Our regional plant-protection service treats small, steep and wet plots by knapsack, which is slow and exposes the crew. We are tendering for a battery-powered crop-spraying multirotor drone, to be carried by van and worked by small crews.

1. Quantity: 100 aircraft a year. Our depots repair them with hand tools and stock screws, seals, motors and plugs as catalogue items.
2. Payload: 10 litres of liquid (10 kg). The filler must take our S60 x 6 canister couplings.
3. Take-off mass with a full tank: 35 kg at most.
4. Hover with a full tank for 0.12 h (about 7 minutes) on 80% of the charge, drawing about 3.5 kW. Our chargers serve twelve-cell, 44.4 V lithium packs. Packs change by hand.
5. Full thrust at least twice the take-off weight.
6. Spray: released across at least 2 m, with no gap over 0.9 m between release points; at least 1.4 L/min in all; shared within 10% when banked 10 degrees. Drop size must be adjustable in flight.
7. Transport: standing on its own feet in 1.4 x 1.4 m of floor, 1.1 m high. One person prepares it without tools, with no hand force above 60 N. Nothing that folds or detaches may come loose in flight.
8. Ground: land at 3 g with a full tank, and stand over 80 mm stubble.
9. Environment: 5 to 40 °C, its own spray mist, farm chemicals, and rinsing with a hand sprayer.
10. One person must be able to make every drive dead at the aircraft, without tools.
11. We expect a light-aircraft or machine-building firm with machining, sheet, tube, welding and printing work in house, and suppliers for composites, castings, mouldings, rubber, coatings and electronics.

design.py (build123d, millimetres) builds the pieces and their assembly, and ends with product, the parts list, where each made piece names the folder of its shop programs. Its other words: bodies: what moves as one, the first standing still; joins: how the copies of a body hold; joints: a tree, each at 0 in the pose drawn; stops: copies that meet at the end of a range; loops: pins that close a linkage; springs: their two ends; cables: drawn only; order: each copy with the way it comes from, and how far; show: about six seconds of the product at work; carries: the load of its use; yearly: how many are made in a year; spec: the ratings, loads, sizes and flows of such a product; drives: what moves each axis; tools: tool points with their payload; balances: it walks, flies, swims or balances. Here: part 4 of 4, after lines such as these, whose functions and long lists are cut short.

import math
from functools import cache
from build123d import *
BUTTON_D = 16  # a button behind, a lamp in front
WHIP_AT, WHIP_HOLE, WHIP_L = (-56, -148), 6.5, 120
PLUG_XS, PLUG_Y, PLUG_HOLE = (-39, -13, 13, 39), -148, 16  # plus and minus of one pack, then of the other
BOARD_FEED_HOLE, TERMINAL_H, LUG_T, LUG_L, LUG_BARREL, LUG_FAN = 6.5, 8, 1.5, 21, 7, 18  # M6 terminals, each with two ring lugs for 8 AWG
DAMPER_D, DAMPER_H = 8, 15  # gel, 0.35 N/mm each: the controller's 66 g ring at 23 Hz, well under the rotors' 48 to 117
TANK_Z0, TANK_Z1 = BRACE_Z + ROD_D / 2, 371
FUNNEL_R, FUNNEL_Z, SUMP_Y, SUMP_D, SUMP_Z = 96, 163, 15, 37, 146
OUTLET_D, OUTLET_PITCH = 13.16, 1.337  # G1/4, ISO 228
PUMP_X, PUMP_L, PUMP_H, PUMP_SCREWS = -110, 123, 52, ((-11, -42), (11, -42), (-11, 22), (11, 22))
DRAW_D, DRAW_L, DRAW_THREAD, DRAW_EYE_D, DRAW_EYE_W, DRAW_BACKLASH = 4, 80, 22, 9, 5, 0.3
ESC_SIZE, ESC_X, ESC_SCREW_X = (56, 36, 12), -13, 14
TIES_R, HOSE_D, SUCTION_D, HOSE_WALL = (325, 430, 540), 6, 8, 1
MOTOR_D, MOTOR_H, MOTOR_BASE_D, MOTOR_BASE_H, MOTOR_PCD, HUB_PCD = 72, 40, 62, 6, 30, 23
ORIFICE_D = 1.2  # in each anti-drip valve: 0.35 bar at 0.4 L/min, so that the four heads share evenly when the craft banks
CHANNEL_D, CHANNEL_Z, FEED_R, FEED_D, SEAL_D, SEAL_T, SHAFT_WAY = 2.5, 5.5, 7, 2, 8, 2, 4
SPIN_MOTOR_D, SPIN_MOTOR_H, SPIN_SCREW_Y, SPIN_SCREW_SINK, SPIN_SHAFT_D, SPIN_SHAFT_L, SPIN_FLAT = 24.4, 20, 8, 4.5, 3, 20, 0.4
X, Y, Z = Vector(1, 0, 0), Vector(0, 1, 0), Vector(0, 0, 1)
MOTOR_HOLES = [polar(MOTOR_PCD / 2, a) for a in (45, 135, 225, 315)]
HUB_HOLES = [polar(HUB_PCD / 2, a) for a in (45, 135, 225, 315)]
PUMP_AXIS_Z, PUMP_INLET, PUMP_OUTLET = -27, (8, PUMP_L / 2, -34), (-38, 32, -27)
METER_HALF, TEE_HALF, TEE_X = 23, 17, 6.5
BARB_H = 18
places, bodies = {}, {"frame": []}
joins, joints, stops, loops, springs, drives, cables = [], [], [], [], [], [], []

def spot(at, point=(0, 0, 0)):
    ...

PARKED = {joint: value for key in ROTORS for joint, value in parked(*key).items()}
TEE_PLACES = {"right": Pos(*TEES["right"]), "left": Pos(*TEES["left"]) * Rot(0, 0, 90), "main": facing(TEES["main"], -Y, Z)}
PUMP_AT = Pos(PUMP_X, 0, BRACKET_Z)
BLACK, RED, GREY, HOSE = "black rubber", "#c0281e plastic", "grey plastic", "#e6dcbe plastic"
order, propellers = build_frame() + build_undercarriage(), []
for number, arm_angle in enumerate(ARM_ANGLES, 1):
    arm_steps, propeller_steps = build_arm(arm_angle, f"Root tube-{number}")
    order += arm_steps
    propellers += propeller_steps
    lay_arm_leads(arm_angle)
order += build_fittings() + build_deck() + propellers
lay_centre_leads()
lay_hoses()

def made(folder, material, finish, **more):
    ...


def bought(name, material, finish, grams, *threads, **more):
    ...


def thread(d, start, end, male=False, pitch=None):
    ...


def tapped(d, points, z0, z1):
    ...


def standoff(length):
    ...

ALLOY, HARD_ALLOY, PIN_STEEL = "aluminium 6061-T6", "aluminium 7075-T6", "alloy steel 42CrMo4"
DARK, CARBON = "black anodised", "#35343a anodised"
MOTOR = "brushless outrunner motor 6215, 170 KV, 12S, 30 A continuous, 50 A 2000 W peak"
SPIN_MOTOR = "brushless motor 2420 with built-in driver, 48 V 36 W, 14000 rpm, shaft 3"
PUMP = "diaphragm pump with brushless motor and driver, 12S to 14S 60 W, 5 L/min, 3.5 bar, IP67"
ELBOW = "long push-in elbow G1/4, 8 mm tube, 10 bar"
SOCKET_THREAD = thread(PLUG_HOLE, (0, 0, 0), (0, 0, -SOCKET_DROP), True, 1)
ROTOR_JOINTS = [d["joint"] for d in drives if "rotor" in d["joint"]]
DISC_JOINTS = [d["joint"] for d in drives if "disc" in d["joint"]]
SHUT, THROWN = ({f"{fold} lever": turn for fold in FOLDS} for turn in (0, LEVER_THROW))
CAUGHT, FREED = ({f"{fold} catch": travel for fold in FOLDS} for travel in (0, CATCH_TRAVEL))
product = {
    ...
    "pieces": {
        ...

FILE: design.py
        "Anticlockwise blade": made("anticlockwise_blade", "PA6-GF30", "black plastic"),
        "Clockwise blade": made("clockwise_blade", "PA6-GF30", "black plastic"),
        "Rod holder": made("rod_holder", ALLOY, DARK),
        "Drop rod": made("drop_rod", ALLOY, CARBON),
        "Atomizer cap": made("atomizer_cap", ALLOY, CARBON),
        "Pale atomizer cap": made("atomizer_cap", ALLOY, "#cfc8c0 anodised"),
        "Atomizer gasket": made("atomizer_gasket", "rubber EPDM", "black rubber"),
        "Atomizer housing": made("atomizer_housing", ALLOY, CARBON),
        "Pale atomizer housing": made("atomizer_housing", ALLOY, "#cfc8c0 anodised"),
        "Atomizer disc": made("atomizer_disc", ALLOY, "#8a3a34 anodised"),
        "Motor base": bought(MOTOR, "aluminium 7075", DARK, 52, *tapped(4, MOTOR_HOLES, 0, MOTOR_BASE_H)),
        "Motor stator": bought(MOTOR, "copper on silicon steel", "copper", 175),
        "Motor bearing": bought(MOTOR, "bearing steel", "steel", 5.5),
        "Motor bell": bought(MOTOR, "aluminium and steel", DARK, 122, *tapped(3, HUB_HOLES, MOTOR_H, MOTOR_H - 9)),
        "Speed controller": bought("potted brushless speed controller, 14S 60 A", "aluminium", "grey anodised", 55, *tapped(3, [(-ESC_SCREW_X, 0), (ESC_SCREW_X, 0)], 0, 6)),
        "Phase plug": bought("bullet plug 4 mm with sleeve, 70 A", "brass", "black plastic", 1.5),
        "Atomizer motor": bought(SPIN_MOTOR, "steel", "steel", 34, *tapped(2.5, [(0, -SPIN_SCREW_Y), (0, SPIN_SCREW_Y)], 0, 4)),
        "Atomizer rotor": bought(SPIN_MOTOR, "stainless steel", "stainless steel", 8),
        "Shaft seal": bought("lip seal 3 x 8 x 2, FKM", "rubber FKM", "black rubber", 0.2),
        "Pump": bought(PUMP, "PA6-GF30", "#8b8780 plastic", 318, *tapped(3, PUMP_SCREWS, 0, -6.8)),
        "Pump rotor": bought(PUMP, "steel", "steel", 70),
        "Elbow stud": bought(ELBOW, "brass", "nickel", 20, thread(OUTLET_D, (0, 0, 0), (0, 0, -7), True, OUTLET_PITCH)),
        "Elbow body": bought(ELBOW, "PBT", "black plastic", 6),
        "Strainer": bought("nozzle strainer, 50 mesh, rim 28.7", "PP", "blue plastic", 2),
        "Flow meter": bought("in-line turbine flow meter, 5 V, 0.3 to 6 L/min", "POM", "dark grey plastic", 28),
        "Hose tee": bought("push-in Y connector, 6 mm tube, 10 bar", "PBT", "#1d2836 plastic", 8),
        "Sump hose": bought("polyurethane tube 8 x 6, cut to length", "TPU", HOSE, 1, flexible=True, tube=SUCTION_D),
        "Suction hose": bought("polyurethane tube 8 x 6, cut to length", "TPU", HOSE, 4, flexible=True, tube=SUCTION_D),
        "Pressure hose": bought("polyurethane tube 6 x 4, cut to length", "TPU", HOSE, 1, flexible=True, tube=HOSE_D),
        "Left hose": bought("polyurethane tube 6 x 4, cut to length", "TPU", HOSE, 3, flexible=True, tube=HOSE_D),
        "Right hose": bought("polyurethane tube 6 x 4, cut to length", "TPU", HOSE, 9, flexible=True, tube=HOSE_D),
        "Hose barb": bought("anti-drip check valve 0.3 bar with metering orifice 1.2, M5 with face seal, barb for hose 4 mm, stainless", "stainless steel", "stainless steel", 3.2, thread(5, (0, 0, 0), (0, 0, -4.5), True)),
        "Hose tie": bought("cable tie 3.6 x 200, nylon, 180 N", "pa66", "natural white nylon", 1, flexible=True),
        "Black hose tie": bought("cable tie 3.6 x 200, nylon, 180 N", "pa66", "black plastic", 1, flexible=True),
        "Leg tie": bought("cable tie 3.6 x 140, nylon, 130 N", "pa66", "natural white nylon", 0.6, flexible=True),
        "Foot": bought("domed rubber plug for 22 x 1.5 tube", "rubber EPDM", "black rubber", 4),
        "Battery": bought("lithium polymer pack 12S 44.4 V 6 Ah 35C with protection, fuse and thermistor", "lithium cells", "#2b2b33 plastic", 1600),
        "Battery strap": bought("hook-and-loop strap 20 x 400", "fabric", "black fabric", 8),
        "Red pack socket": bought("single-pole panel connector for latched plug, recessed pin 9 mm, M16x1, anti-spark, 200 A, red", "PA6", RED, 16, SOCKET_THREAD),
        "Black pack socket": bought("single-pole panel connector for latched plug, recessed pin 8 mm, M16x1, 200 A, black", "PA6", "black plastic", 15, SOCKET_THREAD),
        "Socket nut": bought("panel nut M16x1, nylon", "PA6", "black plastic", 0.4, thread(PLUG_HOLE, (0, 0, 0), (0, 0, 2.5), pitch=1)),
        "Red pack plug": bought("single-pole cable plug with thumb latch, shrouded female contact 9 mm, anti-spark, 200 A, red", "PA6", RED, 15),
        "Black pack plug": bought("single-pole cable plug with thumb latch, shrouded female contact 8 mm, 200 A, black", "PA6", "black plastic", 14),
        "XT60 socket": bought("XT60PW board socket, 30 A, 60 A peak", "PA6", "yellow plastic", 4),
        "XT60 plug": bought("XT60 cable plug, 30 A, 60 A peak", "PA6", "yellow plastic", 4),
        "MR30 socket": bought("MR30PW board socket, three poles, 15 A", "PA6", "yellow plastic", 1.5),
        "MR30 plug": bought("MR30 cable plug, three poles, 15 A", "PA6", "yellow plastic", 1.5),
        "Branch fuse": bought("surface-mount fuse 50 A, 75 V DC", "FR4", "white plastic", 0.8),
        "Damper": bought("silicone gel buffer 8 x 15 M3, stud and tapped hole, 0.35 N/mm", "steel and silicone", "black rubber", 2, thread(3, (0, 0, 0), (0, 0, -5), True), *tapped(3, [(0, 0)], DAMPER_H, DAMPER_H - 5.5)),
        "Flight controller": bought("flight controller with inertial sensors and barometer, 14 outputs, 5 V 2 W", "ABS", "black plastic", 40),
        "Radio link": bought("control and telemetry radio, 2.4 GHz, 5 V 1 W", "ABS", "black plastic", 16),
        "Satellite receiver": bought("satellite receiver with compass, 5 V 0.3 W", "ABS", "dark grey plastic", 22),
        "Whip antenna": bought("whip antenna 2.4 GHz, 120 mm, bulkhead mount", "ABS", "black plastic", 9, thread(WHIP_HOLE, (0, 0, 0), (0, 0, 6), True, 0.7)),
        "Antenna nut": bought("bulkhead nut for the whip antenna", "brass", "nickel", 0.7, thread(WHIP_HOLE, (0, 0, 0), (0, 0, 2.5), pitch=0.7)),
        "Arming button": bought("sealed push button 16 mm, 5 V", "stainless steel", "stainless steel", 10, thread(BUTTON_D, (0, 0, 0), (0, 0, -14), True, 1)),

        "Status lamp": bought("sealed signal lamp 16 mm, 5 V 0.2 W", "PC", "green plastic", 6, thread(BUTTON_D, (0, 0, 0), (0, 0, -14), True, 1)),
        "Panel nut": bought("panel nut M16x1", "brass", "nickel", 2, thread(BUTTON_D, (0, 0, 0), (0, 0, 2.5), pitch=1)),
        "Grommet": bought("slit push-in rubber grommet 14 x 4, 3 mm panel", "rubber EPDM", "black rubber", 1.2),
        "Small grommet": bought("slit push-in rubber grommet 8 x 3, 3 mm panel", "rubber EPDM", "black rubber", 0.3),
        "Tube grommet": bought("oval rubber grommet for a slot 20 x 11, 1.5 mm panel", "rubber EPDM", "black rubber", 0.5),
        "Lead bush": bought("slit rubber cable bush 12 x 4.2 x 10 with rim", "rubber EPDM", "black rubber", 1.3),
        "Short bush": bought("rubber cable bush 12 x 9 x 3 with rim", "rubber EPDM", "black rubber", 0.3),
        "Root bush": bought("slit rubber cable bush 32 x 14 x 5 with rim", "rubber EPDM", "black rubber", 5),
        "Draw bolt": bought("swing bolt M4 x 80, eye 4 x 9 x 5, stainless A2-70", "stainless steel", "stainless steel", 9.5, thread(DRAW_D, (DRAW_L, 0, 0), (DRAW_L - DRAW_THREAD, 0, 0), True)),
        "Thin nut M4": {"bought": "ISO4035 M4", "finish": "stainless steel"},
        "Disc spring stack": bought("four disc springs 10 x 4.2 x 0.6 in series, 3.4 long when free, 500 N at 2.65, stainless", "stainless steel", "stainless steel", 1.2),
        "Wing sleeve": bought("spacer sleeve 8 x 4.2 x 12, stainless", "stainless steel", "stainless steel", 3.4),
        "Catch knob": bought("knurled thumb screw DIN 464 M3 x 4, stainless", "stainless steel", "stainless steel", 3.5, thread(3, (0, 0, 0), (0, 0, -4), True)),
        "Vent valve": bought("duckbill valve for a 6 mm hole", "silicone", "white rubber", 0.2),
        "Feed terminal": bought("solder-in screw terminal M6, 350 A", "brass", "tin", 8, *tapped(6, [(0, 0)], TERMINAL_H, 0.4)),
        "Ring lug": bought("tubular cable lug 10 mm2, M6", "copper", "tin", 4),
        "Brace sleeve": bought("spacer sleeve 6 x 4.2 x 16, stainless", "stainless steel", "stainless steel", 1.8),
        "Blade sleeve": bought("spacer sleeve 10 x 5.1 x 15, stainless", "stainless steel", "stainless steel", 6.9),
        "Sealing washer": {"bought": "NYLON M2.5"},
        "Fold O-ring": {"bought": "ORING 32x2"},
        "Blade washer": bought("nylon washer 10.5 x 18 x 1", "PA6", "black plastic", 0.3),
        "Dowel 4x8": {"bought": "ISO2338 4x8"},
        "Dowel 4x16": {"bought": "ISO2338 4x16"},
        "E-clip 6": {"bought": "DIN6799 6"},
        "E-clip 3.2": {"bought": "DIN6799 3.2"},
        "Standoff M3x10": standoff(10),
        "Standoff M3x12": standoff(12),
        "Tray spacer": bought("spacer sleeve 6 x 3.2 x 2, aluminium", "aluminium", "black anodised", 0.1),
        "Cap screw M2.5x8": {"bought": "ISO4762 M2.5x8", "finish": "stainless steel"},
        "Cap screw M3x16": {"bought": "ISO4762 M3x16", "finish": "stainless steel"},
        "Cap screw M3x25": {"bought": "ISO4762 M3x25", "finish": "stainless steel"},
        "Cap screw M4x12": {"bought": "ISO4762 M4x12", "finish": "stainless steel"},
        "Cap screw M4x25": {"bought": "ISO4762 M4x25", "finish": "stainless steel"},
        "Cap screw M4x35": {"bought": "ISO4762 M4x35", "finish": "stainless steel"},
        "Cap screw M4x60": {"bought": "ISO4762 M4x60", "finish": "stainless steel"},
        "Button screw M3x6": {"bought": "ISO7380 M3x6", "finish": "stainless steel"},
        "Button screw M3x8": {"bought": "ISO7380 M3x8", "finish": "stainless steel"},
        "Button screw M4x6": {"bought": "ISO7380 M4x6", "finish": "stainless steel"},
        "Button screw M4x8": {"bought": "ISO7380 M4x8", "finish": "stainless steel"},
        "Button screw M4x14": {"bought": "ISO7380 M4x14", "finish": "stainless steel"},
        "Button screw M5x10": {"bought": "ISO7380 M5x10", "finish": "stainless steel"},
        "Button screw M5x25": {"bought": "ISO7380 M5x25", "finish": "zinc"},  # class 10.9
        "Button screw M6x10": {"bought": "ISO7380 M6x10", "finish": "stainless steel"},
        "Set screw M3x4": {"bought": "ISO4026 M3x4", "finish": "stainless steel"},
        "Lock nut M4": {"bought": "ISO10511 M4", "finish": "stainless steel"},
        "Lock nut M5": {"bought": "ISO7040 M5", "finish": "stainless steel"},
    },
    "bodies": bodies, "joins": joins, "joints": joints, "stops": stops, "loops": loops, "springs": springs, "drives": drives, "cables": cables, "order": order,
    "balances": True,
    "tools": [{"on": "Tank-1", "at": [0, 0, (TANK_Z0 + TANK_Z1) / 2], "payload_kg": 10}],
    "carries": [{"on": ["Tank-1"], "newtons": 100}, {"on": ["Motor bell-1", "Motor bell-2"], "newtons": 180, "way": [0, 0, 1]}],  # the liquid; both rotors of a long arm at full thrust
    "show": [
        {"move": PARKED | FREED, "seconds": 0.6},
        {"move": THROWN, "seconds": 1.3},
        {"move": CAUGHT, "seconds": 0.2},
        {"move": FREED, "seconds": 0.2},
        {"move": SHUT, "seconds": 1.3},
        {"move": CAUGHT | {name: 0 for name in PARKED}, "seconds": 0.6},
        {"move": {name: 360 for name in ROTOR_JOINTS}, "seconds": 0.8},
        {"move": {name: 3600 for name in [*ROTOR_JOINTS, *DISC_JOINTS, "pump"]}, "seconds": 2.5, "steady": True},
    ],
    "spec": {
        "grams": 20000,
        "volts": 44.4, "watts": 3500, "run_hours": 0.12,  # hovering with a full tank, on 80 % of the charge
        "flows": [
            *({"of": "water", "bar": 3.5, "in": spot(PUMP_AT, Vector(PUMP_OUTLET) + X * 10), "out": spot(TEE_PLACES[key], (TEE_X, 0, TEE_HALF - 2)), "bore": 3} for key in ("left", "right")),
            {"of": "water", "bar": 0, "in": [0, SUMP_Y, SUMP_Z + 40], "out": spot(PUMP_AT, Vector(PUMP_INLET) - Y * 10), "bore": 3},
            {"of": "water", "bar": 1, "in": spot(places["Hose barb"][0], (0, 0, BARB_H - 1)), "out": spot(places["Pale atomizer housing"][0], (FEED_R, 0, 0.5)), "bore": ORIFICE_D - 0.2}],
        "loads": [  # full thrust on a low, a tip, a front and a rear rotor; a knock on an atomizer; a landing at 3 g
            *({"on": f"Motor bell-{k}", "newtons": 90, "way": [0, 0, 1]} for k in (2, 1, 3, 8)),
            {"on": "Pale atomizer housing-1", "newtons": 50, "way": [0, 1, 0]}, {"on": "Foot-1", "newtons": 220, "way": [0, 0, 1]}],
    },
}
